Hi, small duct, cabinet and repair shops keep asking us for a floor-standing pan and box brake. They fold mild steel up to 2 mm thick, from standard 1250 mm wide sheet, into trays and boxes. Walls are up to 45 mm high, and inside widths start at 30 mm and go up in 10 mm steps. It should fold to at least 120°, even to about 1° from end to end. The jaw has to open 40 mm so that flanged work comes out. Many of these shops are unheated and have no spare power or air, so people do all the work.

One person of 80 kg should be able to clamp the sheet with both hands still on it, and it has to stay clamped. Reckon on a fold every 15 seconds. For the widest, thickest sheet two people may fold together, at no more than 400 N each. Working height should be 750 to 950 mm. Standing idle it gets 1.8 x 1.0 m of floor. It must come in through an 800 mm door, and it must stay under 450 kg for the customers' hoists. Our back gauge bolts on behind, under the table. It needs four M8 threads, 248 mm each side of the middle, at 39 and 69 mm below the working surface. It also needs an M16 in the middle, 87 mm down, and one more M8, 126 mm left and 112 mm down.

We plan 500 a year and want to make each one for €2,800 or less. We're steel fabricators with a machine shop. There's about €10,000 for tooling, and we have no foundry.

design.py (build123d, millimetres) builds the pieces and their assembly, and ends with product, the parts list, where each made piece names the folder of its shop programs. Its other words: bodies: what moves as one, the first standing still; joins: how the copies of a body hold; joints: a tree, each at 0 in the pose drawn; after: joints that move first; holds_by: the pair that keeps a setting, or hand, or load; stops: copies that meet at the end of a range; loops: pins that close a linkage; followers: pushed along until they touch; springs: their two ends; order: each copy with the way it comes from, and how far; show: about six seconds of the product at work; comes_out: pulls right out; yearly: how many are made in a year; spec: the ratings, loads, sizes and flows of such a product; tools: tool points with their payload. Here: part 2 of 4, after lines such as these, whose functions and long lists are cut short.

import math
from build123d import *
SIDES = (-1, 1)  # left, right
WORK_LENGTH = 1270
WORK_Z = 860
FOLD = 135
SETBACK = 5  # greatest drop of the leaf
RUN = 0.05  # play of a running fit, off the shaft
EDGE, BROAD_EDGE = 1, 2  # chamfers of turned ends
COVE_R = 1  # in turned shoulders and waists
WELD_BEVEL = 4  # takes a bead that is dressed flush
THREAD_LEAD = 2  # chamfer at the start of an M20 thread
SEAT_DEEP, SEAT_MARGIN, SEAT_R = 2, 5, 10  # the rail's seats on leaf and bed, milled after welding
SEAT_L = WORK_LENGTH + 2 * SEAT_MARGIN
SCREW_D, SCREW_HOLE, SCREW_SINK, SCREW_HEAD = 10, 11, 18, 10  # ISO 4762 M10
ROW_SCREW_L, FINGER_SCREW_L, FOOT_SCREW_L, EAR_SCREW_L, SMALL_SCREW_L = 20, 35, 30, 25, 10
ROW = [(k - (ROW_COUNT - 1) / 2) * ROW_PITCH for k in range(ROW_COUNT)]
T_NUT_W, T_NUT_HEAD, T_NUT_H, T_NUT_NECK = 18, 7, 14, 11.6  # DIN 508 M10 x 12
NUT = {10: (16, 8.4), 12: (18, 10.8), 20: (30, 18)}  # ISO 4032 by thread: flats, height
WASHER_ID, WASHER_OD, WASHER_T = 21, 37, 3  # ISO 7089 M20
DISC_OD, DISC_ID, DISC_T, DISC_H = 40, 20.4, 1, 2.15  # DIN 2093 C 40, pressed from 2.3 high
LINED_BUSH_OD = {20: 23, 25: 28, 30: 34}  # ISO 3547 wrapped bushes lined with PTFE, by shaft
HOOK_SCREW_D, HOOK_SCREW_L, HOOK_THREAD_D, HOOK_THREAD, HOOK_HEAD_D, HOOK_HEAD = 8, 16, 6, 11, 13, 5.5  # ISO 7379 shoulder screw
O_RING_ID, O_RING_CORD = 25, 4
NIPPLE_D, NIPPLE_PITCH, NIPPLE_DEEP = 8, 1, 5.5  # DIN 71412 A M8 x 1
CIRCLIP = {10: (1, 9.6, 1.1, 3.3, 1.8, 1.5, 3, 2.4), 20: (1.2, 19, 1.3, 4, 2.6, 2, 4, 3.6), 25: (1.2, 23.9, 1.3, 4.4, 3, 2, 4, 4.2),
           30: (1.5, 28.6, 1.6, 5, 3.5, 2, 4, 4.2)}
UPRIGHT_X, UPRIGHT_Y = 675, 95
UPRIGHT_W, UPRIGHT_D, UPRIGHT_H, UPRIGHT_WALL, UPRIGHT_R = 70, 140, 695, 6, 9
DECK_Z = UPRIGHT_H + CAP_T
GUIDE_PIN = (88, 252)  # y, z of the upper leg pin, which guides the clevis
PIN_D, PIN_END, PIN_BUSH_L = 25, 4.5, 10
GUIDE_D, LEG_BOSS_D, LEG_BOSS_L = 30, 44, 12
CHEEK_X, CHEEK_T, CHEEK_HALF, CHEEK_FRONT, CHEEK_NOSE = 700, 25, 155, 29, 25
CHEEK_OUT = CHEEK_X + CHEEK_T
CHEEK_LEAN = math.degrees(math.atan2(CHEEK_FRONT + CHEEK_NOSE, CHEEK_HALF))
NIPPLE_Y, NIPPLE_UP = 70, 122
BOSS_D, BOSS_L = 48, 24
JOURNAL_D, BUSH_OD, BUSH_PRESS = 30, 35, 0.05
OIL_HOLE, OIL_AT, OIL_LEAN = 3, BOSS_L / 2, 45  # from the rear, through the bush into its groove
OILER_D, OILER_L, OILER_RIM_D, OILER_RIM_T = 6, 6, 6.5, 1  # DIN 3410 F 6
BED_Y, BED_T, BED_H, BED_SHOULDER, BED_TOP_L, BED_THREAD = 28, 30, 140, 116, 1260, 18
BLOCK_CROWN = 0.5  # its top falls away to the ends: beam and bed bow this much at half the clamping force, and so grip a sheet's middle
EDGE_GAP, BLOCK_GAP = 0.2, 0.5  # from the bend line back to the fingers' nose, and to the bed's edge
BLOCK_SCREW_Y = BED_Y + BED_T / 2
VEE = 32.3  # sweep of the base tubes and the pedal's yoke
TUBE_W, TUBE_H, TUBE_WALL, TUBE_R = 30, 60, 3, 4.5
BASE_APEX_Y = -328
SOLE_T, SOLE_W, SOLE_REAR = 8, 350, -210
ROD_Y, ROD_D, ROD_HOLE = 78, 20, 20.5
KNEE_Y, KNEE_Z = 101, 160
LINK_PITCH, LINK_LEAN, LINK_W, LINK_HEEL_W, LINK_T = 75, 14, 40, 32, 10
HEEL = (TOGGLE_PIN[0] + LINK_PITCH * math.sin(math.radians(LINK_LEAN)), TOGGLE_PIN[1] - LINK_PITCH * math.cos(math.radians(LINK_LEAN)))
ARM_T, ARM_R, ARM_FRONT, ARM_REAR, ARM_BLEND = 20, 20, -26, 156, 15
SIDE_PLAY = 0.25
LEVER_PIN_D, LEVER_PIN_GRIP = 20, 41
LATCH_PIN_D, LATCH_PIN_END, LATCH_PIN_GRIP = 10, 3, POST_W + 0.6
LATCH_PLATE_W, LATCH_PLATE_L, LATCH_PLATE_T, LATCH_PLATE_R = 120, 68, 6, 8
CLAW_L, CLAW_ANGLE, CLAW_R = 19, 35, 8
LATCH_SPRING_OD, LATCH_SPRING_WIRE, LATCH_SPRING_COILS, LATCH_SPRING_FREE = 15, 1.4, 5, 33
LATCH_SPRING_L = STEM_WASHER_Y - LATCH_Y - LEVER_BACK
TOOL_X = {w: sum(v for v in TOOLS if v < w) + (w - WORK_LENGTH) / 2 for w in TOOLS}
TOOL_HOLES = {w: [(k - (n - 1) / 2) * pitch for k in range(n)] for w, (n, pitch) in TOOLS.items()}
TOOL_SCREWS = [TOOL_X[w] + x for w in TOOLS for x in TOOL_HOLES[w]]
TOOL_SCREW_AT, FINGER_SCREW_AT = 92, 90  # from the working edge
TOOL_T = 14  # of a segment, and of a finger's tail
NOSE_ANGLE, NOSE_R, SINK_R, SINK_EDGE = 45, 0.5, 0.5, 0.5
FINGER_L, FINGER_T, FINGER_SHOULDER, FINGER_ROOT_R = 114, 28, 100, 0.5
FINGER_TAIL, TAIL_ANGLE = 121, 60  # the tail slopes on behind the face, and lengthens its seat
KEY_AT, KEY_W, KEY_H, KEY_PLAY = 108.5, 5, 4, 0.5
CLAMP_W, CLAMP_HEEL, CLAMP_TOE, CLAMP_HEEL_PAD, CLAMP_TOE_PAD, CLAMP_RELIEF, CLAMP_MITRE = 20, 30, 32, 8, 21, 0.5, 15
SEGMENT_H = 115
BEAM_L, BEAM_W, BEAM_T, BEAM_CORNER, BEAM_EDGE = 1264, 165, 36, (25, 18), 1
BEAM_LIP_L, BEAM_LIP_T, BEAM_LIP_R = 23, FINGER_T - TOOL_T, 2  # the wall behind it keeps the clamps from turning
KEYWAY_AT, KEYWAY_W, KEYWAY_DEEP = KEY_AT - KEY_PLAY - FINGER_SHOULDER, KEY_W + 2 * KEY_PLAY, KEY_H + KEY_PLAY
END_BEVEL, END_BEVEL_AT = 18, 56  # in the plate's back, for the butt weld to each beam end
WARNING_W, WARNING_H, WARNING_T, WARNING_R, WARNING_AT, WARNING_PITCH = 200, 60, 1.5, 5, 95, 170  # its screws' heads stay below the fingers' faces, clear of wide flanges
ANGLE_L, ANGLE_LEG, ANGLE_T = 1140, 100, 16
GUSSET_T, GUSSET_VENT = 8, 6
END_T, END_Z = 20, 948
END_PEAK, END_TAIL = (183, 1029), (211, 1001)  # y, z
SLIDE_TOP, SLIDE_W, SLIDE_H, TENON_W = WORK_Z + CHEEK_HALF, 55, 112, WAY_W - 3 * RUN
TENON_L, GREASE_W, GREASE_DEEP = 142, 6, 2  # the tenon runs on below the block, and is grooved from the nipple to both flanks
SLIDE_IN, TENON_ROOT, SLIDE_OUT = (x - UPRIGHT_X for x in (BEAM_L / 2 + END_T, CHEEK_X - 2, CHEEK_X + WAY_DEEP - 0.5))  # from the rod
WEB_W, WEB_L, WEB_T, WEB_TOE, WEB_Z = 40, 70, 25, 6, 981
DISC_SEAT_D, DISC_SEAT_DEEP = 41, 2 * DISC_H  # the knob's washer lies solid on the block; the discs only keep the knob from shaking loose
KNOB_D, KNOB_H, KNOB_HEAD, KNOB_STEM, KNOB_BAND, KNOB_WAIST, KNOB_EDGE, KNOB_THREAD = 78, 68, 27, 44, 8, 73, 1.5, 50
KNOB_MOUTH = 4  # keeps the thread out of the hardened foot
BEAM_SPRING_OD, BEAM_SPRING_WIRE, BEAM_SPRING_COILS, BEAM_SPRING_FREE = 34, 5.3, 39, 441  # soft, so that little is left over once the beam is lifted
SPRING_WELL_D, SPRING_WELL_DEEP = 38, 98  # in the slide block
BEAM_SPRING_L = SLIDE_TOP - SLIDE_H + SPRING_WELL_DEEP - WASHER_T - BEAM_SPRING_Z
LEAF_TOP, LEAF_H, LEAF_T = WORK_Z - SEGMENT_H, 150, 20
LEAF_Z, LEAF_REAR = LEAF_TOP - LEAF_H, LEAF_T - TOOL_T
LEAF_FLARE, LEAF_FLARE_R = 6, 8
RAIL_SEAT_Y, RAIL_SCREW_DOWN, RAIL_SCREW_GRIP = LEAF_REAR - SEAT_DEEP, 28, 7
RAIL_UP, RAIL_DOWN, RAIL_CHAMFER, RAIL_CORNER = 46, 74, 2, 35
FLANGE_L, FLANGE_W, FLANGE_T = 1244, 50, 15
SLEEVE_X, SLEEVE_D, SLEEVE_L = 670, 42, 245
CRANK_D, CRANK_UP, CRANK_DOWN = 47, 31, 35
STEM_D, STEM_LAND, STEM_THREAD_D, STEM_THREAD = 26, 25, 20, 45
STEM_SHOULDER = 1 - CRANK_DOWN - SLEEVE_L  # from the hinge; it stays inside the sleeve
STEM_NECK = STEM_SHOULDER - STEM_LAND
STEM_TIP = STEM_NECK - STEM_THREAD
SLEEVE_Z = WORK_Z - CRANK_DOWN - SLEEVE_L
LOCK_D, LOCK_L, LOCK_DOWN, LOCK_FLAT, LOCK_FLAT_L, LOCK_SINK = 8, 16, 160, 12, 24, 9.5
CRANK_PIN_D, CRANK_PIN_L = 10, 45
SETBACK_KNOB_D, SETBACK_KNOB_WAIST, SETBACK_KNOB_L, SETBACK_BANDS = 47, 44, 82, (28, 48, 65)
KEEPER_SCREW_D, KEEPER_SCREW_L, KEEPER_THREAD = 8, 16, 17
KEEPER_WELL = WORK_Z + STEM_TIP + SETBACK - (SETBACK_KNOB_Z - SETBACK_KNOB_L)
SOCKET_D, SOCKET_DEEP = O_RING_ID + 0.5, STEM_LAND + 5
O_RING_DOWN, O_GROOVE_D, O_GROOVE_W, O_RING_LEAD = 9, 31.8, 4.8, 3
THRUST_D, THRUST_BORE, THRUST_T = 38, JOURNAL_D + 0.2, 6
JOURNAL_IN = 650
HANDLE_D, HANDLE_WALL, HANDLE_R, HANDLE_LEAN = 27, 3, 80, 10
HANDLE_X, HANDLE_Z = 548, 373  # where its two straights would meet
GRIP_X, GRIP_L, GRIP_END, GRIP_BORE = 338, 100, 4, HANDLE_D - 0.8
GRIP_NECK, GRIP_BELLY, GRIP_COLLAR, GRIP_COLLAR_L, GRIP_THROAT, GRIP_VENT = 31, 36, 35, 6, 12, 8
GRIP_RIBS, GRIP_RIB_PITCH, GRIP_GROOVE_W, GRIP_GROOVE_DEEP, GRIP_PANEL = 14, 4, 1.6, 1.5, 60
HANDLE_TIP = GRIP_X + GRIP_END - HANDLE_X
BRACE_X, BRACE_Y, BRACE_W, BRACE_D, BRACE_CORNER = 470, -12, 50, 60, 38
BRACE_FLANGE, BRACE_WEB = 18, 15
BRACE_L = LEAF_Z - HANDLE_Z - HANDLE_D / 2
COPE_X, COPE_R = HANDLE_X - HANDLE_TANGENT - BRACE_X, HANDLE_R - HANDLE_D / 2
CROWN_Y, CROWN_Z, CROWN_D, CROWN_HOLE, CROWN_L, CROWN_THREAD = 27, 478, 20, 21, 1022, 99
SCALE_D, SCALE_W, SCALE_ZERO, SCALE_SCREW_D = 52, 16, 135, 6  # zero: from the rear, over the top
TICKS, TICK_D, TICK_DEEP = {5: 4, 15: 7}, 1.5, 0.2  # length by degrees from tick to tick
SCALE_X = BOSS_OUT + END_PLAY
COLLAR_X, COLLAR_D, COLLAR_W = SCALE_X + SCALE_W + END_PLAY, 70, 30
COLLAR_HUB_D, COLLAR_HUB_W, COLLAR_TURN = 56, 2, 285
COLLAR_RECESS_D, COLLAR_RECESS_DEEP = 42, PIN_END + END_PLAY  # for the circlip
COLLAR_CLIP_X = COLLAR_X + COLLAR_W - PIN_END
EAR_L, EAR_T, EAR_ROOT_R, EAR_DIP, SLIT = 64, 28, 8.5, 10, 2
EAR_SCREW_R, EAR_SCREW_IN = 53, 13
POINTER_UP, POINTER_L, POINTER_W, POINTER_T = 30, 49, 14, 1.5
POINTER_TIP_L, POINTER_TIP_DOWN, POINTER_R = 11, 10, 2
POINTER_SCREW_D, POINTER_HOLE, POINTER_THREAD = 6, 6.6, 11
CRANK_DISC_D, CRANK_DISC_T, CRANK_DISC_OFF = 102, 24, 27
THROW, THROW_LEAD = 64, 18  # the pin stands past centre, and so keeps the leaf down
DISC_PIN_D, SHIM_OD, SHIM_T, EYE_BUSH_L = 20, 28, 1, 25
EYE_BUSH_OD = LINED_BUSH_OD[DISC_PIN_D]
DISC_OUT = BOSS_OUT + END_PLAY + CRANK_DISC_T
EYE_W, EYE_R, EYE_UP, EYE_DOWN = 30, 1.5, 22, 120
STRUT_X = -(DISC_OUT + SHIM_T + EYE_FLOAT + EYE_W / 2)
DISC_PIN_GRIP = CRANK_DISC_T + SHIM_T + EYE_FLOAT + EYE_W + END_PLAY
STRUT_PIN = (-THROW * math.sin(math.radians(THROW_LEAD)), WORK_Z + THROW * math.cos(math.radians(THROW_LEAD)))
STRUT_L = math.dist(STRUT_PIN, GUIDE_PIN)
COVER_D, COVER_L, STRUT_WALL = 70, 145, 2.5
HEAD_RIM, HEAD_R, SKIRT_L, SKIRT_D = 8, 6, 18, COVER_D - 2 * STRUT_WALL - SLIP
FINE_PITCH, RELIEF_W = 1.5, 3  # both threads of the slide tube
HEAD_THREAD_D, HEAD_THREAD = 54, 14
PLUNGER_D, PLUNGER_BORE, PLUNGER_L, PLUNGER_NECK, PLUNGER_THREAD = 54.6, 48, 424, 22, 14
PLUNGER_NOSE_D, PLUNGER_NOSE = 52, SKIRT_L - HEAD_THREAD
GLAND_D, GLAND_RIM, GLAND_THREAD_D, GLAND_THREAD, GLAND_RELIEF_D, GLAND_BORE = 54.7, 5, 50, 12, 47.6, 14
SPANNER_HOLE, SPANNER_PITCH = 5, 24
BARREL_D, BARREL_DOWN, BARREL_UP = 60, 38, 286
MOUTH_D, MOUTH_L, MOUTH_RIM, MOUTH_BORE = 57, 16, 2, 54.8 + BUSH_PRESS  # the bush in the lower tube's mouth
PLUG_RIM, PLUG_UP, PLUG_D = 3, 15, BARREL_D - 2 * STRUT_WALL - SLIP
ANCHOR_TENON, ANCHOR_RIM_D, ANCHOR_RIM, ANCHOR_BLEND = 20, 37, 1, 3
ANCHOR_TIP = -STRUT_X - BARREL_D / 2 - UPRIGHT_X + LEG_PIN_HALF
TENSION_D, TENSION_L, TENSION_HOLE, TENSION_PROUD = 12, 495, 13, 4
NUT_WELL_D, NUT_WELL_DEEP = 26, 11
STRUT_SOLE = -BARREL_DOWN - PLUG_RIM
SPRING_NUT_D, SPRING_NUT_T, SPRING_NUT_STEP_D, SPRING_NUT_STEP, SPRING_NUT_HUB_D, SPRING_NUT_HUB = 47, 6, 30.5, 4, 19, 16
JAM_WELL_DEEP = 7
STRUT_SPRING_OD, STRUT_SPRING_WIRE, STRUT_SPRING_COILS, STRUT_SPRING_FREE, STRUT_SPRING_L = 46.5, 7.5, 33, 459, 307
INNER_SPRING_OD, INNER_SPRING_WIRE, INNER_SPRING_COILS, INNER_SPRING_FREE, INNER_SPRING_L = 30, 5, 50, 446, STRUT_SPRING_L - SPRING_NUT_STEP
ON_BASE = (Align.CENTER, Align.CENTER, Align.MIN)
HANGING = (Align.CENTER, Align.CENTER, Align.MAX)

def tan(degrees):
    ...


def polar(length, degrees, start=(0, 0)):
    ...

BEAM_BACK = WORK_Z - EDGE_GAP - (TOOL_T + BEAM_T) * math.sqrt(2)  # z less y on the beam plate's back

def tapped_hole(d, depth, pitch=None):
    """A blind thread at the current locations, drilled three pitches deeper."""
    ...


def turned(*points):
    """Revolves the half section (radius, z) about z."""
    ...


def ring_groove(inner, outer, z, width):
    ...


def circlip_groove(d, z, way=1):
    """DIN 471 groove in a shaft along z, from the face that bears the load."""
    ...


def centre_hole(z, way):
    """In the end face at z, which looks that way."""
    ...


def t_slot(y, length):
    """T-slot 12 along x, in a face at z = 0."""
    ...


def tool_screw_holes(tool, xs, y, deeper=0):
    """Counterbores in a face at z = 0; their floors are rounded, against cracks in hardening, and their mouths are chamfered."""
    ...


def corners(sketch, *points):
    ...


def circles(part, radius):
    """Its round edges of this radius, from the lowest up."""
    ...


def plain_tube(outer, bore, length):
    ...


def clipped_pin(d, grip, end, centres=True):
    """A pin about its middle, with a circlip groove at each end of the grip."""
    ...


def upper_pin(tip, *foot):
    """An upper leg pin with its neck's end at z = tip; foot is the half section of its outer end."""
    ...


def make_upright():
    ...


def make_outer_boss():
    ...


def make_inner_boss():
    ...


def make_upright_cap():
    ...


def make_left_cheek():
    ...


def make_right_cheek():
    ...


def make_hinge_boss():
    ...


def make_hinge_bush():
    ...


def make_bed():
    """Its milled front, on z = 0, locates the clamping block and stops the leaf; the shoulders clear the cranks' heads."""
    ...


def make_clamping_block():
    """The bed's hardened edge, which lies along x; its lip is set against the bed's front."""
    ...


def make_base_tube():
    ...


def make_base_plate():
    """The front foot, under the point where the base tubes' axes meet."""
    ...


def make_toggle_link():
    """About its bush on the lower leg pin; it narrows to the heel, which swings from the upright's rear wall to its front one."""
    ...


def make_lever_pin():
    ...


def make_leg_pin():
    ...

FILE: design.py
def make_latch_plate():
    """Its front is bent down to a claw that holds the tread's lip; the claw's back is the lead-in by which the lip pushes it aside."""
    tip, brow = polar(-CLAW_L, CLAW_ANGLE), (-LATCH_PLATE_T * tan(CLAW_ANGLE / 2), LATCH_PLATE_T)
    with BuildPart() as plate:
        with BuildSketch(Plane.YZ) as section:
            Polygon(tip, (0, 0), (LATCH_PLATE_L, 0), (LATCH_PLATE_L, LATCH_PLATE_T), brow, polar(LATCH_PLATE_T, CLAW_ANGLE + 90, tip), align=None)
            fillet(corners(section, (0, 0)), CLAW_R)
            fillet(corners(section, brow), CLAW_R + LATCH_PLATE_T)
        extrude(amount=LATCH_PLATE_W / 2, both=True)
        fillet(plate.edges().filter_by(Axis.Z).group_by(Axis.Y)[-1], LATCH_PLATE_R)
    return plate.part


def make_latch_pin():
    return clipped_pin(LATCH_PIN_D, LATCH_PIN_GRIP, LATCH_PIN_END, centres=False)


def make_latch_spring():
    return plain_tube(LATCH_SPRING_OD, LATCH_SPRING_OD - 2 * LATCH_SPRING_WIRE, LATCH_SPRING_L)


# ---------------------------------------------------------------- clamping beam


def beam_outline():
    half, (run, drop) = BEAM_L / 2, BEAM_CORNER
    with BuildSketch() as outline:
        Polygon((-half, 0), (half, 0), (half, BEAM_W - drop), (half - run, BEAM_W), (run - half, BEAM_W), (-half, BEAM_W - drop), align=None)
    return outline.sketch


def make_beam_plate():
    """Its face on z = 0, and on y = 0 the edge of the lip, which the fingers' shoulders bear on."""
    with BuildPart() as plate:
        extrude(beam_outline(), -BEAM_T)
        chamfer(plate.edges().group_by(Axis.Y)[0].sort_by(Axis.Z)[-1], BEAM_EDGE)  # clears the fingers' root radius
        with BuildSketch(Plane.YZ) as rebate:
            with Locations((BEAM_LIP_L, -BEAM_LIP_T)):
                Rectangle(BEAM_LIP_L, BEAM_T, align=Align.MAX)
            fillet(corners(rebate, (BEAM_LIP_L, -BEAM_LIP_T)), BEAM_LIP_R)
        extrude(amount=BEAM_L / 2, both=True, mode=Mode.SUBTRACT)
        with BuildSketch(Plane.YZ):  # the groove that the fingers hang in
            with Locations((KEYWAY_AT, 0)):
                RectangleRounded(KEYWAY_W, 2 * KEYWAY_DEEP, COVE_R, align=(Align.MIN, Align.CENTER))
        extrude(amount=BEAM_L / 2, both=True, mode=Mode.SUBTRACT)
        with BuildSketch(Plane.XZ.offset(-END_BEVEL_AT)):
            with Locations(*[(s * BEAM_L / 2, -BEAM_T) for s in SIDES]):
                RegularPolygon(END_BEVEL, 4)
        extrude(amount=-BEAM_W, mode=Mode.SUBTRACT)
        with Locations(*[(s * WARNING_PITCH / 2, WARNING_AT) for s in SIDES]):  # the warning plate's screws
            tapped_hole(POINTER_SCREW_D, POINTER_THREAD)
    return plate.part


def make_warning_plate():
    """Tells everyone to keep hands in front of the leaf; the print is not drawn."""
    with BuildPart() as plate:
        with BuildSketch():
            RectangleRounded(WARNING_W, WARNING_H, WARNING_R)
            with GridLocations(WARNING_PITCH, 0, 2, 1):
                Circle(POINTER_HOLE / 2, mode=Mode.SUBTRACT)
        extrude(amount=WARNING_T)
    return plate.part


def make_beam_angle():
    with BuildPart() as angle:
        with BuildSketch(Plane.YZ):
            Rectangle(ANGLE_LEG, ANGLE_T, align=Align.MIN)
            Rectangle(ANGLE_T, ANGLE_LEG, align=Align.MIN)
        extrude(amount=ANGLE_L / 2, both=True)
    return angle.part


def make_beam_gusset():
    leg = ANGLE_LEG - ANGLE_T
    with BuildPart() as gusset:
        with BuildSketch() as outline:
            Polygon((0, 0), (0, leg), (-leg, 0), align=None)
            chamfer(corners(outline, (0, 0)), GUSSET_VENT)  # vents the box while it is welded
        extrude(amount=GUSSET_T / 2, both=True)
    return gusset.part


def make_beam_end():
    """Joins the beam plate to a slide block; its origin lies on the rod's line."""
    front, rear = ROD_Y - SLIDE_W / 2, ROD_Y + SLIDE_W / 2
    outline = [(front, END_Z), (END_Z - BEAM_BACK, END_Z), END_TAIL, END_PEAK, (rear, SLIDE_TOP), (front, SLIDE_TOP)]
    with BuildPart() as end:
        with BuildSketch():
            Polygon(*[(y - ROD_Y, z - END_Z) for y, z in outline], align=None)
        extrude(amount=END_T / 2, both=True)
    return end.part


def make_beam_web():
    """Braces a beam end against the back of its slide block; the origin lies in their corner."""
    with BuildPart() as web:
        with BuildSketch():
            Polygon((0, 0), (WEB_W, 0), (WEB_W, WEB_TOE), (WEB_TOE, WEB_L), (0, WEB_L), align=None)
        extrude(amount=WEB_T / 2, both=True)
    return web.part


def make_slide_block():
    """About the pull rod; its tenon runs in the cheek's slideway, and the beam spring reaches up into it."""
    with BuildPart() as block:
        with Locations((TENON_ROOT, 0)):
            Box(SLIDE_OUT - TENON_ROOT, TENON_W, TENON_L, align=(Align.MIN, Align.CENTER, Align.MAX))
        chamfer(block.edges().filter_by(Axis.X).group_by(Axis.Z)[0], BROAD_EDGE)
        chamfer(block.edges().filter_by(Axis.Z).group_by(Axis.X)[-1], EDGE)
        with Locations((SLIDE_IN, 0)):
            Box(TENON_ROOT - SLIDE_IN, SLIDE_W, SLIDE_H, align=(Align.MIN, Align.CENTER, Align.MAX))
        with Locations((SLIDE_OUT, 0, NIPPLE_UP - CHEEK_HALF)):
            Box(2 * GREASE_DEEP, SLIDE_W, GREASE_W, mode=Mode.SUBTRACT)
        CounterBoreHole(ROD_HOLE / 2, DISC_SEAT_D / 2, DISC_SEAT_DEEP)
        with Locations((0, 0, -SLIDE_H)):
            Cylinder(SPRING_WELL_D / 2, SPRING_WELL_DEEP, align=ON_BASE, mode=Mode.SUBTRACT)
    return block.part


def make_finger(width):
    """Its face on z = 0 and its nose along x."""
    roots = [(y, -TOOL_T) for y in (FINGER_SHOULDER, KEY_AT, KEY_AT + KEY_W)]
    tail = [(FINGER_TAIL, -TOOL_T), (FINGER_TAIL, (FINGER_L - FINGER_TAIL) * tan(TAIL_ANGLE)), (FINGER_L, 0)]
    with BuildPart() as finger:
        with BuildSketch(Plane.YZ) as section:
            Polygon((0, 0), (FINGER_T / tan(NOSE_ANGLE), -FINGER_T), (FINGER_SHOULDER, -FINGER_T), roots[0], *tail, align=None)
            with Locations(roots[1]):
                Rectangle(KEY_W, KEY_H, align=(Align.MIN, Align.MAX))
            fillet(corners(section, (0, 0)), NOSE_R)
            fillet(corners(section, *roots), FINGER_ROOT_R)
        extrude(amount=width / 2, both=True)
        tool_screw_holes(finger, TOOL_HOLES[width], FINGER_SCREW_AT)
    return finger.part


def make_finger_clamp():
    """About its screw. Its heel bears on the finger's back and its toe on the beam's lip, both on z = 0."""
    with BuildPart() as clamp:
        with Locations((0, -CLAMP_HEEL)):
            Box(CLAMP_W, CLAMP_HEEL + CLAMP_TOE, CLAMP_W, align=(Align.CENTER, Align.MIN, Align.MAX))
        chamfer(clamp.edges().group_by(Axis.Y)[-1].sort_by(Axis.Z)[-1], EDGE)  # clears the lip's root radius
        chamfer(clamp.edges().group_by(Axis.Y)[0].sort_by(Axis.Z)[0], CLAMP_MITRE)  # leaves 19 over the bed
        with Locations((0, CLAMP_HEEL_PAD - CLAMP_HEEL)):
            Box(CLAMP_W, CLAMP_HEEL + CLAMP_TOE - CLAMP_HEEL_PAD - CLAMP_TOE_PAD, CLAMP_RELIEF, align=(Align.CENTER, Align.MIN, Align.MAX), mode=Mode.SUBTRACT)
        Hole(SCREW_D / 2)
    return clamp.part


def make_beam_spring():
    return plain_tube(BEAM_SPRING_OD, BEAM_SPRING_OD - 2 * BEAM_SPRING_WIRE, BEAM_SPRING_L)


def make_knob_washer():
    return plain_tube(KNOB_STEM, WASHER_ID, WASHER_T)


def make_clamp_knob():
    """Two knurled bands with a waist between them, on a stem tapped M20."""
    stem, rim, waist, under = KNOB_STEM / 2, KNOB_D / 2, KNOB_WAIST / 2, KNOB_H - KNOB_HEAD
    with BuildPart() as knob:
        turned((0, 0), (stem, 0), (stem, under), (rim, under), (rim, under + KNOB_BAND), (waist, under + KNOB_BAND),
               (waist, KNOB_H - KNOB_BAND), (rim, KNOB_H - KNOB_BAND), (rim, KNOB_H), (0, KNOB_H))
        rims = circles(knob, rim)
        chamfer([rims[0], rims[-1]], KNOB_EDGE)
        fillet([*circles(knob, waist), circles(knob, stem)[-1]], COVE_R)
        with Locations(Plane((0, 0, 0), z_dir=(0, 0, -1))):
            tapped_hole(ROD_D, KNOB_THREAD)
            Hole(WASHER_ID / 2, KNOB_MOUTH)
    return knob.part


# ---------------------------------------------------------------- folding leaf


def leaf_outline(length, ledge=0):
    """Both edges flare at the ends, and blend into the sleeves."""
    with BuildSketch() as outline:
        with Locations((0, -LEAF_H / 2)):
            Rectangle(length, LEAF_H + 2 * LEAF_FLARE)
        with Locations((0, ledge + 2 * LEAF_FLARE_R), (0, -LEAF_H - 2 * LEAF_FLARE_R)):
            RectangleRounded(SEAT_L + 2 * LEAF_FLARE_R, 4 * LEAF_FLARE_R, LEAF_FLARE_R, mode=Mode.SUBTRACT)
    return outline.sketch


def make_leaf_plate():
    """Its front on z = 0 and its top on y = 0; the ends are coped to the sleeves."""
    with BuildPart() as plate:
        extrude(leaf_outline(2 * SLEEVE_X - SLEEVE_D / 2), -LEAF_T)
        with Locations(*[Plane((s * SLEEVE_X, 0, -TOOL_T), z_dir=(0, 1, 0)) for s in SIDES]):
            Hole(SLEEVE_D / 2)
        with BuildSketch(Plane.XY.offset(-LEAF_T)):  # the rail's seat
            RectangleRounded(SEAT_L, 2 * (RAIL_DOWN + SEAT_MARGIN), SEAT_R)
        extrude(amount=SEAT_DEEP, mode=Mode.SUBTRACT)
        with Locations(*[(x, -RAIL_SCREW_DOWN) for x in ROW]):
            Hole(SCREW_D / 2)
    return plate.part


def make_leaf_flange():
    with BuildPart() as flange:
        Box(FLANGE_L, FLANGE_W, FLANGE_T)
    return flange.part


def make_sleeve():
    with BuildPart() as sleeve:
        Cylinder(SLEEVE_D / 2, SLEEVE_L, align=ON_BASE)
        Hole(STEM_D / 2)
        chamfer(sleeve.edges().filter_by(GeomType.CIRCLE), EDGE)
        with Locations(Plane((0, -SLEEVE_D / 2, WORK_Z - LOCK_DOWN - SLEEVE_Z), z_dir=(0, -1, 0))):
            CounterSinkHole(LOCK_D / 2, LOCK_SINK / 2, SLEEVE_D / 2, counter_sink_angle=90)
    return sleeve.part


def make_handle():
    """About the point where its two straights would meet; the top is cut level with the leaf's edge."""
    rise = LEAF_Z - HANDLE_Z
    with BuildPart() as handle:
        with BuildLine() as path:
            FilletPolyline((HANDLE_TIP, 0), (0, 0), polar(rise + HANDLE_D / 2, 90 - HANDLE_LEAN), radius=HANDLE_R)
        with BuildSketch(Plane.YZ.offset(HANDLE_TIP)):
            Circle(HANDLE_D / 2)
            Circle(HANDLE_D / 2 - HANDLE_WALL, mode=Mode.SUBTRACT)
        sweep(path=path.wire())
        split(bisect_by=Plane((0, rise, 0), z_dir=(0, 1, 0)), keep=Keep.BOTTOM)
    return handle.part


def make_right_post():
    """A heavy angle that hangs from the leaf, coped to the handle's bend; the crown rod pulls on its web."""
    with BuildPart() as post:
        with BuildSketch():
            Rectangle(BRACE_W, BRACE_FLANGE, align=Align.MIN)
            Rectangle(BRACE_WEB, BRACE_D, align=Align.MIN)
        extrude(amount=-BRACE_L)
        with BuildSketch(Plane.XZ):
            with Locations((COPE_X, COPE_R - BRACE_L)):
                Rectangle(COPE_R, COPE_R, align=(Align.MIN, Align.MAX))
                Circle(COPE_R, mode=Mode.SUBTRACT)
        extrude(amount=-BRACE_FLANGE, mode=Mode.SUBTRACT)
        split(bisect_by=Plane((0, BRACE_D - BRACE_CORNER, -BRACE_L), z_dir=(0, -1, 1)), keep=Keep.TOP)
        with Locations(Plane((0, CROWN_Y - BRACE_Y, CROWN_Z - LEAF_Z), z_dir=(1, 0, 0))):
            Hole(CROWN_HOLE / 2)
    return post.part


def make_left_post():
    with BuildPart() as post:
        add(make_right_post())
        mirror(about=Plane.YZ, mode=Mode.REPLACE)
    return post.part


def make_crown_rod():
    """M20 is cut at both ends."""
    with BuildPart() as rod:
        Cylinder(CROWN_D / 2, CROWN_L)
        chamfer(rod.edges().filter_by(GeomType.CIRCLE), THREAD_LEAD)
    return rod.part


def make_grip():
    """A barrel with four ribbed panels and a collar at its closed end; the tube stretches it by 3 %."""
    neck, belly, collar, bore, vent = (d / 2 for d in (GRIP_NECK, GRIP_BELLY, GRIP_COLLAR, GRIP_BORE, GRIP_VENT))
    middle = (GRIP_THROAT + GRIP_L) / 2
    with BuildPart() as panel:
        with BuildSketch(Plane.XZ):
            with Locations((belly, middle)), GridLocations(0, GRIP_RIB_PITCH, 1, GRIP_RIBS):
                Rectangle(2 * GRIP_GROOVE_DEEP, GRIP_GROOVE_W)
        revolve(axis=Axis.Z, revolution_arc=GRIP_PANEL)
    with BuildPart() as grip:
        with BuildSketch(Plane.XZ) as section:
            with BuildLine():
                Polyline((neck, GRIP_L), (bore, GRIP_L), (bore, GRIP_END), (vent, GRIP_END), (vent, 0), (collar, 0), (collar, GRIP_COLLAR_L), (neck, GRIP_THROAT))
                ThreePointArc((neck, GRIP_THROAT), (belly, middle), (neck, GRIP_L))
            make_face()
            fillet(corners(section, (collar, 0), (collar, GRIP_COLLAR_L)), GRIP_COLLAR_L / 2)
        revolve(axis=Axis.Z)
        with PolarLocations(0, 4, start_angle=(90 - GRIP_PANEL) / 2):
            add(panel.part, mode=Mode.SUBTRACT)
    return grip.part


def make_segment_rail():
    """The segments' seat on z = 0, and on y = 0 the ledge that rests on the leaf plate."""
    with BuildPart() as rail:
        with BuildSketch(Plane.YZ) as section:
            Polygon((RAIL_UP, 0), (0, 0), (0, -RAIL_SEAT_Y), (-RAIL_DOWN, -RAIL_SEAT_Y), (-RAIL_DOWN, -BED_Y), (RAIL_UP, -BED_Y), align=None)
            chamfer(section.vertices().group_by(Axis.Y)[0], RAIL_CHAMFER)
        extrude(amount=WORK_LENGTH / 2, both=True)
        with BuildSketch() as clipped:
            with Locations(*[(s * WORK_LENGTH / 2, -RAIL_DOWN) for s in SIDES]):
                RegularPolygon(RAIL_CORNER, 4)
        extrude(clipped.sketch, -BED_Y, mode=Mode.SUBTRACT)
        t_slot(SEGMENT_H - TOOL_SCREW_AT, WORK_LENGTH)
        with Locations(*[Plane((x, -RAIL_SCREW_DOWN, -BED_Y), z_dir=(0, 0, -1)) for x in ROW]):
            CounterBoreHole(SCREW_HOLE / 2, SCREW_SINK / 2, BED_Y - RAIL_SEAT_Y - RAIL_SCREW_GRIP)
    return rail.part


def make_segment(width):
    """Its front on z = 0 and its working edge on y = 0."""
    with BuildPart() as segment:
        Box(width, SEGMENT_H, TOOL_T, align=(Align.CENTER, Align.MAX, Align.MAX))
        tool_screw_holes(segment, TOOL_HOLES[width], -TOOL_SCREW_AT)
    return segment.part

def make_crank():
    """A head pinned to the journal, and a stem on which the leaf's sleeve slides."""
    head, stem, land, crest, centre = CRANK_D / 2, (STEM_D - RUN) / 2, O_RING_ID / 2, STEM_THREAD_D / 2, KEEPER_SCREW_D / 2 + EDGE
    with BuildPart() as crank:
        turned((0, STEM_TIP + centre), (centre, STEM_TIP), (crest - THREAD_LEAD, STEM_TIP), (crest, STEM_TIP + THREAD_LEAD), (crest, STEM_NECK),
               (land - EDGE, STEM_NECK), (land, STEM_NECK + O_RING_LEAD), (land, STEM_SHOULDER), (stem, STEM_SHOULDER + EDGE),
               (stem, -CRANK_DOWN), (head, -CRANK_DOWN), (head, CRANK_UP - BROAD_EDGE), (head - BROAD_EDGE, CRANK_UP), (0, CRANK_UP))
        fillet(circles(crank, stem)[-1], COVE_R)
        with Locations(Plane((0, 0, STEM_TIP), z_dir=(0, 0, -1))):
            tapped_hole(KEEPER_SCREW_D, KEEPER_THREAD)
        with Locations(Plane.YZ):
            Hole(JOURNAL_D / 2)
        with Locations(Plane.XZ):
            Hole(CRANK_PIN_D / 2)
        with Locations((0, -LOCK_FLAT, -LOCK_DOWN - SETBACK / 2)):  # the lock bolt's flat
            Box(STEM_D, STEM_D, LOCK_FLAT_L, align=(Align.CENTER, Align.MAX, Align.CENTER), mode=Mode.SUBTRACT)
    return crank.part


def make_setback_knob():
    """Carries the leaf on z = 0; two knurled bands, and inside an O-ring that drags on the stem. The floor of its well lands on the keeper."""
    rim, waist = SETBACK_KNOB_D / 2, SETBACK_KNOB_WAIST / 2
    a, b, c = SETBACK_BANDS
    with BuildPart() as knob:
        turned((0, -SETBACK_KNOB_L), (rim, -SETBACK_KNOB_L), (rim, -c), (waist, -c), (waist, -b), (rim, -b), (rim, -a), (waist, -a), (waist, 0), (0, 0))
        fillet(circles(knob, waist)[:-1], COVE_R)
        chamfer([circles(knob, rim)[0], circles(knob, waist)[-1]], EDGE)
        CounterBoreHole(STEM_THREAD_D / 2, SOCKET_D / 2, SOCKET_DEEP)
        with Locations((0, 0, -O_RING_DOWN)):
            Cylinder(O_GROOVE_D / 2, O_GROOVE_W, mode=Mode.SUBTRACT)
        with Locations(Plane((0, 0, -SETBACK_KNOB_L), z_dir=(0, 0, -1))):
            Hole(SOCKET_D / 2, KEEPER_WELL)
    return knob.part


def journal(end):
    with BuildPart() as shaft:
        Cylinder((JOURNAL_D - RUN) / 2, end - JOURNAL_IN, align=ON_BASE)
        chamfer(shaft.edges().filter_by(GeomType.CIRCLE), EDGE)
        centre_hole(0, -1)
        centre_hole(end - JOURNAL_IN, 1)
        with Locations(Plane((0, 0, SLEEVE_X - JOURNAL_IN), z_dir=(1, 0, 0))):
            Hole(CRANK_PIN_D / 2)
    return shaft.part


def make_left_journal():
    return journal(DISC_OUT)


def make_right_journal():
    with BuildPart() as shaft:
        add(journal(COLLAR_X + COLLAR_W))
        circlip_groove(JOURNAL_D, COLLAR_CLIP_X - JOURNAL_IN)
    return shaft.part


def make_thrust_washer():
    return plain_tube(THRUST_D, THRUST_BORE, THRUST_T)


# ---------------------------------------------------------------- angle stop


def make_scale_ring():
    """Ticks from 0, on +x, to the full fold; every third is long."""
    with BuildPart() as ring:
        Cylinder(SCALE_D / 2, SCALE_W, align=ON_BASE)
        Hole(JOURNAL_D / 2)
        for step, length in TICKS.items():
            with Locations((0, 0, SCALE_W)), PolarLocations((SCALE_D + TICK_D) / 2 - TICK_DEEP, FOLD // step + 1, angular_range=FOLD, endpoint=True):
                Cylinder(TICK_D / 2, length, align=HANGING, mode=Mode.SUBTRACT)
        with Locations(Plane((0, 0, SCALE_W / 2), z_dir=(0, -1, 0))):  # set screw
            Cylinder(SCALE_SCREW_D / 2, SCALE_D, align=ON_BASE, mode=Mode.SUBTRACT)
    return ring.part


def make_pointer():
    half, root = POINTER_W / 2, POINTER_L - POINTER_TIP_L
    with BuildPart() as pointer:
        with BuildSketch() as outline:
            Polygon((-half, -half), (root, -half), (POINTER_L, -POINTER_TIP_DOWN), (root, half), (-half, half), align=None)
            fillet(outline.vertices().group_by(Axis.X)[0], POINTER_R)
            Circle(POINTER_HOLE / 2, mode=Mode.SUBTRACT)
        extrude(amount=POINTER_T)
    return pointer.part


def collar_outline():
    with BuildSketch() as outline:
        Circle(COLLAR_D / 2)
        Rectangle(EAR_L, EAR_T, align=(Align.MIN, Align.CENTER))
        fillet(outline.vertices().group_by(Axis.X)[-2], EAR_ROOT_R)
    return outline.sketch


def make_stop_collar():
    """A slit ring whose ear meets the stop screw."""
    with BuildPart() as collar:
        Cylinder(COLLAR_HUB_D / 2, COLLAR_HUB_W, align=ON_BASE)
        extrude(Plane.XY.offset(COLLAR_HUB_W) * collar_outline(), COLLAR_W - COLLAR_HUB_W)
        chamfer(collar.edges().group_by(Axis.Z)[-1], BROAD_EDGE)
        with Locations((0, 0, COLLAR_W)):
            CounterBoreHole(JOURNAL_D / 2, COLLAR_RECESS_D / 2, COLLAR_RECESS_DEEP)
        Box(EAR_L, SLIT, COLLAR_W, align=(Align.MIN, Align.CENTER, Align.MIN), mode=Mode.SUBTRACT)
        with Locations(Plane((EAR_SCREW_R, 0, EAR_SCREW_IN), z_dir=(0, 1, 0))):
            Hole(SCREW_D / 2)
            Cylinder(SCREW_HOLE / 2, EAR_T, align=ON_BASE, mode=Mode.SUBTRACT)
    return collar.part


# ---------------------------------------------------------------- counterbalance strut


def make_crank_disc():
    """Journal and pin are each welded at their flush end."""
    with BuildPart() as disc:
        with Locations((0, CRANK_DISC_OFF)):
            Cylinder(CRANK_DISC_D / 2, CRANK_DISC_T, align=ON_BASE)
        chamfer(disc.edges().filter_by(GeomType.CIRCLE), BROAD_EDGE)
        with Locations(Plane((0, 0, 0), z_dir=(0, 0, -1))):
            CounterSinkHole(JOURNAL_D / 2, JOURNAL_D / 2 + WELD_BEVEL, counter_sink_angle=90)
        with Locations((0, THROW, CRANK_DISC_T)):
            CounterSinkHole(DISC_PIN_D / 2, DISC_PIN_D / 2 + WELD_BEVEL, counter_sink_angle=90)
    return disc.part


def make_disc_pin():
    with BuildPart() as pin:
        Cylinder((DISC_PIN_D - RUN) / 2, DISC_PIN_GRIP + PIN_END, align=ON_BASE)
        chamfer(pin.edges().filter_by(GeomType.CIRCLE), EDGE)
        circlip_groove(DISC_PIN_D, DISC_PIN_GRIP)
    return pin.part


def make_strut_eye():
    with BuildPart() as eye:
        with Locations((0, 0, EYE_UP)):
            Box(EYE_W, EYE_W, EYE_UP + EYE_DOWN, align=HANGING)
        fillet(eye.edges().filter_by(Axis.Z), EYE_R)
        with Locations(Plane.YZ):
            Hole(EYE_BUSH_OD / 2)
    return eye.part


def make_strut_head():
    """A rim and a skirt for the cover; the skirt is threaded M54 x 1.5 for the slide tube."""
    rim, skirt, bore, core = COVER_D / 2, SKIRT_D / 2, HEAD_THREAD_D / 2, (HEAD_THREAD_D - FINE_PITCH) / 2
    hem = -HEAD_RIM - SKIRT_L
    with BuildPart() as head:
        turned((0, -HEAD_RIM), (core, -HEAD_RIM), (core, hem + HEAD_THREAD), (bore, hem + HEAD_THREAD), (bore, hem), (skirt - EDGE, hem), (skirt, hem + EDGE),
               (skirt, -HEAD_RIM), (rim, -HEAD_RIM), (rim, 0), (0, 0))
        fillet(head.edges().filter_by(GeomType.CIRCLE).sort_by(Axis.Z)[-1], HEAD_R)
    return head.part


def make_strut_cover():
    return plain_tube(COVER_D, COVER_D - 2 * STRUT_WALL, COVER_L)


def make_slide_tube():
    """Its foot, on z = 0, takes the guide bush; its neck screws into the head until the nose bottoms."""
    outer, bore, neck, nose = PLUNGER_D / 2, PLUNGER_BORE / 2, HEAD_THREAD_D / 2, PLUNGER_NOSE_D / 2
    shoulder, lead = PLUNGER_L - PLUNGER_NECK, PLUNGER_L - PLUNGER_NOSE
    with BuildPart() as tube:
        turned((bore, 0), (outer, 0), (outer, shoulder), (neck, shoulder), (neck, lead - EDGE), (nose, lead), (nose, PLUNGER_L), (bore, PLUNGER_L))
        with Locations(Plane((0, 0, 0), z_dir=(0, 0, -1))):
            tapped_hole(GLAND_THREAD_D, PLUNGER_THREAD, FINE_PITCH)
    return tube.part


def make_guide_bush():
    """M50 x 1.5 into the slide tube. It seats the spring and runs in the lower tube; the holes for a pin spanner also vent the strut."""
    rim, crest = GLAND_D / 2, GLAND_THREAD_D / 2
    with BuildPart() as bush:
        turned((0, -GLAND_RIM), (rim - EDGE, -GLAND_RIM), (rim, EDGE - GLAND_RIM), (rim, 0), (crest, 0), (crest, GLAND_THREAD - EDGE), (crest - EDGE, GLAND_THREAD), (0, GLAND_THREAD))
        ring_groove(GLAND_RELIEF_D, GLAND_D, 0, RELIEF_W)  # thread relief
        Hole(GLAND_BORE / 2)
        with GridLocations(SPANNER_PITCH, 0, 2, 1):
            Hole(SPANNER_HOLE / 2)
    return bush.part


def make_strut_tube():
    """About the anchor pin's axis."""
    with BuildPart() as tube:
        with Locations((0, 0, -BARREL_DOWN)):
            Cylinder(BARREL_D / 2, BARREL_DOWN + BARREL_UP, align=ON_BASE)
        with Locations((0, 0, BARREL_UP)):
            CounterBoreHole(BARREL_D / 2 - STRUT_WALL, MOUTH_D / 2, MOUTH_L + EDGE)
        with Locations(Plane.YZ):
            Cylinder(PIN_D / 2, BARREL_D, align=ON_BASE, mode=Mode.SUBTRACT)
    return tube.part


def make_mouth_bush():
    """Its rim lies on the lower tube's mouth, at z = 0, and the chromed slide tube runs in it."""
    bore, seat, rim, lead = MOUTH_BORE / 2, (MOUTH_D + BUSH_PRESS) / 2, BARREL_D / 2, EDGE / 2
    with BuildPart() as bush:
        turned((bore, -MOUTH_L), (seat - lead, -MOUTH_L), (seat, lead - MOUTH_L), (seat, 0), (rim, 0), (rim, MOUTH_RIM), (bore + EDGE, MOUTH_RIM), (bore, MOUTH_RIM - EDGE))
    return bush.part


def make_strut_plug():
    """Closes the tube's foot and carries the anchor pin; the tension nut lies in a well that takes a socket spanner."""
    rim, spigot = BARREL_D / 2, PLUG_D / 2
    with BuildPart() as plug:
        turned((0, STRUT_SOLE), (rim - BROAD_EDGE, STRUT_SOLE), (rim, STRUT_SOLE + BROAD_EDGE), (rim, -BARREL_DOWN), (spigot, -BARREL_DOWN), (spigot, PLUG_UP - EDGE),
               (spigot - EDGE, PLUG_UP), (0, PLUG_UP))
        with Locations(Plane((0, 0, STRUT_SOLE), z_dir=(0, 0, -1))):
            CounterBoreHole(TENSION_HOLE / 2, NUT_WELL_D / 2, NUT_WELL_DEEP)
        with Locations(Plane.YZ.offset(rim - ANCHOR_TENON)):
            Cylinder(PIN_D / 2, ANCHOR_TENON, align=ON_BASE, mode=Mode.SUBTRACT)
    return plug.part


def make_anchor_pin():
    """It flares into the strut, and is welded there, at z = 0; it is also the left upright's upper leg pin."""
    tenon, rim, shank = (PIN_D - RUN) / 2, ANCHOR_RIM_D / 2, (GUIDE_D - RUN) / 2
    with BuildPart() as pin:
        add(upper_pin(ANCHOR_TIP, (0, -ANCHOR_TENON), (tenon - EDGE, -ANCHOR_TENON), (tenon, EDGE - ANCHOR_TENON), (tenon, 0), (rim, 0), (rim, ANCHOR_RIM), (shank, ANCHOR_RIM)))
        fillet(circles(pin, shank)[0], ANCHOR_BLEND)
    return pin.part


def make_spring_nut():
    """The outer spring sits on z = 0 and the inner one on the step; the jam nut lies in a well in its top."""
    rim, step, hub = SPRING_NUT_D / 2, SPRING_NUT_STEP_D / 2, SPRING_NUT_HUB_D / 2
    with BuildPart() as nut:
        turned((0, -SPRING_NUT_HUB), (hub - EDGE, -SPRING_NUT_HUB), (hub, EDGE - SPRING_NUT_HUB), (hub, -SPRING_NUT_STEP), (step, -SPRING_NUT_STEP), (step, 0),
               (rim - EDGE, 0), (rim, EDGE), (rim, SPRING_NUT_T - EDGE), (rim - EDGE, SPRING_NUT_T), (0, SPRING_NUT_T))
        with Locations((0, 0, SPRING_NUT_T)):
            CounterBoreHole(TENSION_D / 2, NUT_WELL_D / 2, JAM_WELL_DEEP)
    return nut.part


def make_strut_spring():
    return plain_tube(STRUT_SPRING_OD, STRUT_SPRING_OD - 2 * STRUT_SPRING_WIRE, STRUT_SPRING_L)


def make_inner_spring():
    return plain_tube(INNER_SPRING_OD, INNER_SPRING_OD - 2 * INNER_SPRING_WIRE, INNER_SPRING_L)


# ---------------------------------------------------------------- bought parts


def hex_socket(z, across, depth):
    with BuildSketch(Plane.XY.offset(z)) as key:
        RegularPolygon(across / 2, 6, major_radius=False)
    extrude(key.sketch, -depth, mode=Mode.SUBTRACT)


def hexagon(across, height):
    """A nut's or bolt head's body on z = 0, its corners chamfered."""
    corner = across / math.sqrt(3)
    drop = (corner - across / 2) * 0.8
    with BuildPart() as body:
        turned((0, 0), (across / 2, 0), (corner, drop), (corner, height - drop), (across / 2, height), (0, height))
        with BuildSketch():
            RegularPolygon(across / 2, 6, major_radius=False)
        extrude(amount=height, mode=Mode.INTERSECT)
    return body.part


def make_cap_screw(d, length):  # ISO 4762
    head, key = {6: (10, 5), 8: (13, 6), 10: (16, 8)}[d]
    with BuildPart() as screw:
        turned((0, -length), (d / 2 - 0.6, -length), (d / 2, 0.6 - length), (d / 2, 0), (head / 2, 0), (head / 2, 0.9 * d), (head / 2 - 0.1 * d, d), (0, d))
        hex_socket(d, key, 0.55 * d)
    return screw.part


def make_hook_screw():  # ISO 7379, the shoulder's end on z = 0
    shank, shoulder, head, top = HOOK_THREAD_D / 2, HOOK_SCREW_D / 2, HOOK_HEAD_D / 2, HOOK_SCREW_L + HOOK_HEAD
    with BuildPart() as screw:
        turned((0, -HOOK_THREAD), (shank - 0.6, -HOOK_THREAD), (shank, 0.6 - HOOK_THREAD), (shank, 0), (shoulder, 0), (shoulder, HOOK_SCREW_L), (head, HOOK_SCREW_L),
               (head, top - 0.5), (head - 0.5, top), (0, top))
        hex_socket(top, 4, 3.3)
    return screw.part


def make_lined_bush(d, length):  # ISO 3547
    return plain_tube(LINED_BUSH_OD[d] + BUSH_PRESS, d, length)


def make_set_screw():  # ISO 4026 M6 x 10
    with BuildPart() as screw:
        Cylinder(SCALE_SCREW_D / 2, SMALL_SCREW_L, align=HANGING)
        chamfer(screw.edges().sort_by(Axis.Z)[0], 0.6)
        hex_socket(0, 3, 3.9)
    return screw.part


def make_lock_bolt():  # ISO 4017 M8
    with BuildPart() as bolt:
        Cylinder(LOCK_D / 2, LOCK_L, align=HANGING)
        chamfer(bolt.edges().sort_by(Axis.Z)[0], 0.6)
        add(hexagon(13, 5.3))
    return bolt.part


def make_nut(d, thin=False):  # ISO 4032, or ISO 4035
    flats, height = NUT[d]
    with BuildPart() as nut:
        add(hexagon(flats, d / 2 if thin else height))
        Hole(d / 2)
    return nut.part


def make_tension_rod():  # DIN 976
    with BuildPart() as rod:
        Cylinder(TENSION_D / 2, TENSION_L, align=HANGING)
        chamfer(rod.edges().filter_by(GeomType.CIRCLE), 0.6)
    return rod.part


def make_t_nut():  # DIN 508, its shoulders on z = 0
    with BuildPart() as nut:
        Box(T_NUT_W, T_NUT_W, T_NUT_HEAD, align=HANGING)
        chamfer(nut.edges().filter_by(Axis.X).group_by(Axis.Z)[0], 1.6)
        Box(T_NUT_W, T_NUT_NECK, T_NUT_H - T_NUT_HEAD, align=ON_BASE)
        Hole(SCREW_D / 2)
    return nut.part


def make_circlip(d):  # DIN 471, sprung into its groove
    thick, groove, _, lug, back, hole, wide, gap = CIRCLIP[d]
    inner, across = groove / 2, (gap + wide) / 2
    with BuildPart() as ring:
        with BuildSketch():
            with Locations((0, 0.2 * back)):
                Circle(inner + 0.8 * back)
            with Locations((0, -0.6 * inner)), GridLocations(2 * across, 0, 2, 1):
                Rectangle(wide, inner + lug, align=(Align.CENTER, Align.MAX))
            Circle(inner + lug, mode=Mode.INTERSECT)
            Circle(inner, mode=Mode.SUBTRACT)
            Rectangle(gap, inner + 2 * lug, align=(Align.CENTER, Align.MAX), mode=Mode.SUBTRACT)
            with Locations((0, -math.sqrt((inner + lug - hole) ** 2 - across**2))), GridLocations(2 * across, 0, 2, 1):
                Circle(hole / 2, mode=Mode.SUBTRACT)
        extrude(amount=thick)
    return ring.part


def make_spring_pin(d, length):  # ISO 8752, about its middle
    wall = {8: 1.5, 10: 2}[d]
    with BuildPart() as pin:
        Cylinder(d / 2, length)
        chamfer(pin.edges().filter_by(GeomType.CIRCLE), wall / 2)
        Hole(d / 2 - wall)
        with Locations((0, -d / 2)):
            Box(0.12 * d, d, length, mode=Mode.SUBTRACT)
    return pin.part


def make_disc_spring():  # DIN 2093, as fitted
    with BuildPart() as disc:
        turned((DISC_OD / 2, 0), (DISC_OD / 2, DISC_T), (DISC_ID / 2, DISC_H), (DISC_ID / 2, DISC_H - DISC_T))
    return disc.part


def make_grease_nipple():  # DIN 71412 A
    with BuildPart() as nipple:
        turned((0, -NIPPLE_DEEP), (NIPPLE_D / 2 - 0.6, -NIPPLE_DEEP), (NIPPLE_D / 2, 0.6 - NIPPLE_DEEP), (NIPPLE_D / 2, 0), (3, 0), (3, 3), (2.45, 4.4),
               (2.45, 5.8), (3.25, 6.8), (3.25, 7.9), (1.6, 10.5), (0, 10.5))
        with BuildSketch():
            RegularPolygon(4.5, 6, major_radius=False, rotation=30)
        extrude(amount=3)
        with Locations((0, 0, 10.5)):
            Cylinder(1, 1, mode=Mode.SUBTRACT)
            with Locations((0, 0, -0.9)):
                Sphere(0.9)  # the ball that closes it
        with Locations((0, 0, 3)):
            Cylinder(1.25, NIPPLE_DEEP + 3, align=HANGING, mode=Mode.SUBTRACT)
    return nipple.part


def make_ball_oiler():  # DIN 3410 F
    body, rim = (OILER_D + BUSH_PRESS) / 2, OILER_RIM_D / 2
    with BuildPart() as oiler:
        turned((0, -OILER_L), (body - 0.4, -OILER_L), (body, 0.4 - OILER_L), (body, 0), (rim, 0), (rim, 0.6), (rim - 0.4, OILER_RIM_T), (1.5, OILER_RIM_T), (1.5, 0), (0, 0))
        with Locations((0, 0, -0.7)):
            Sphere(1.5)  # the sprung ball that closes it
        with Locations((0, 0, -OILER_L)):
            Cylinder(1, OILER_L / 2, align=ON_BASE, mode=Mode.SUBTRACT)
    return oiler.part


def make_o_ring():
    with BuildPart() as ring:
        Torus((O_RING_ID + O_RING_CORD) / 2, O_RING_CORD / 2)
    return ring.part


# ---------------------------------------------------------------- places


def across(x, y, z, way=1):
    """A piece's z along the machine, to the right or the left, and its x to the rear."""
    return Location(Plane((x, y, z), x_dir=(0, 1, 0), z_dir=(way, 0, 0)))


def facing(x, y, z):
    """A piece's z toward the operator, and its y up."""
    return Location((x, y, z), (90, 0, 0))


def flipped(side):
    """A right-hand piece serves on the left when it is turned over."""
    return Rot(0, 90 - 90 * side, 0)


FINGER_FACE = Location((0, EDGE_GAP, WORK_Z), (NOSE_ANGLE, 0, 0))
WARNING_FACE = FINGER_FACE * Pos(0, FINGER_SHOULDER + WARNING_AT, -TOOL_T)
SEGMENT_FACE = facing(0, -TOOL_T, WORK_Z)
STOP = Location((0, 0, WORK_Z), (-EAR_DIP, 0, 0))
POINTER = Location((CHEEK_X + CHEEK_T / 2, -CHEEK_NOSE, WORK_Z), (90 - CHEEK_LEAN, 0, 0)) * Pos(0, POINTER_UP)
STRUT_WAY = (0, (STRUT_PIN[0] - GUIDE_PIN[0]) / STRUT_L, (STRUT_PIN[1] - GUIDE_PIN[1]) / STRUT_L)
STRUT = Location(Plane((STRUT_X, *GUIDE_PIN), x_dir=(1, 0, 0), z_dir=STRUT_WAY))
STRUT_HEAD = STRUT * Pos(0, 0, STRUT_L - EYE_DOWN)
SCALE = across(SCALE_X, 0, WORK_Z) * Rot(0, 0, SCALE_ZERO)
OIL_WAY = (0, *polar(1, OIL_LEAN))
LINK_X = [s * UPRIGHT_X + k * ((ARM_T + LINK_T) / 2 + SIDE_PLAY) for s in SIDES for k in SIDES]
LEVER_PINS = [(s * UPRIGHT_X, *at) for at in ((KNEE_Y, KNEE_Z), HEEL) for s in SIDES]

if __name__ == "__main__":
    short_screw, circlip = make_cap_screw(SCREW_D, ROW_SCREW_L), make_circlip(PIN_D)
    t_nut, link, lever_pin, leg_pin = make_t_nut(), make_toggle_link(), make_lever_pin(), make_leg_pin()
    finger = {w: FINGER_FACE * Pos(x, 0) * make_finger(w) for w, x in TOOL_X.items()}
    segment = {w: SEGMENT_FACE * Pos(x, 0) * make_segment(w) for w, x in TOOL_X.items()}
    finger_screw, finger_clamp, oiler = make_cap_screw(SCREW_D, FINGER_SCREW_L), make_finger_clamp(), make_ball_oiler()
    lever_circlip, pin_bush, washer = make_circlip(LEVER_PIN_D), make_lined_bush(PIN_D, PIN_BUSH_L), plain_tube(WASHER_OD, WASHER_ID, WASHER_T)
    finger_holes = [FINGER_FACE * Pos(x, FINGER_SCREW_AT) for x in TOOL_SCREWS]
    tool_holes = [SEGMENT_FACE * Pos(x, -TOOL_SCREW_AT) for x in TOOL_SCREWS]

    assembly = Compound(children=[
        *[Pos(s * UPRIGHT_X, UPRIGHT_Y) * make_upright() for s in SIDES],  # Upright
        *[Pos(s * UPRIGHT_X, UPRIGHT_Y, UPRIGHT_H) * make_upright_cap() for s in SIDES],  # Upright cap
        *[across(s * (UPRIGHT_X + UPRIGHT_W / 2), *GUIDE_PIN, -s) * make_outer_boss() for s in SIDES],  # Outer boss
        *[across(s * (UPRIGHT_X - UPRIGHT_W / 2), *GUIDE_PIN, s) * make_inner_boss() for s in SIDES],  # Inner boss
        across(-CHEEK_X, 0, WORK_Z) * make_left_cheek(),  # Left cheek-1
        across(CHEEK_X, 0, WORK_Z) * make_right_cheek(),  # Right cheek-1
        *[across(s * CHEEK_OUT, 0, WORK_Z, s) * Rot(0, 0, s * OIL_LEAN) * make_hinge_boss() for s in SIDES],  # Hinge boss
        *[across(s * CHEEK_X, 0, WORK_Z, s) * Rot(0, 0, s * OIL_LEAN) * make_hinge_bush() for s in SIDES],  # Hinge bush
        *[Location(Plane((s * (CHEEK_OUT + OIL_AT), *polar(BOSS_D / 2, OIL_LEAN, (0, WORK_Z))), z_dir=OIL_WAY)) * oiler for s in SIDES],  # Ball oiler
        *[across(s * CHEEK_OUT, NIPPLE_Y, WORK_Z + NIPPLE_UP, s) * make_grease_nipple() for s in SIDES],  # Grease nipple
        facing(0, BED_Y, DECK_Z) * make_bed(),  # Bed-1
        Pos(0, BLOCK_GAP, WORK_Z) * make_clamping_block(),  # Clamping block-1
        *[Pos(x, BLOCK_SCREW_Y, WORK_Z - BLOCK_CROWN - SCREW_HEAD) * short_screw for x in ROW],  # Block screw
        *[Pos(0, BASE_APEX_Y, SOLE_T + TUBE_H / 2) * flipped(s) * Rot(0, 0, VEE) * make_base_tube() for s in SIDES],  # Base tube
        Pos(0, BASE_APEX_Y) * make_base_plate(),  # Base plate-1
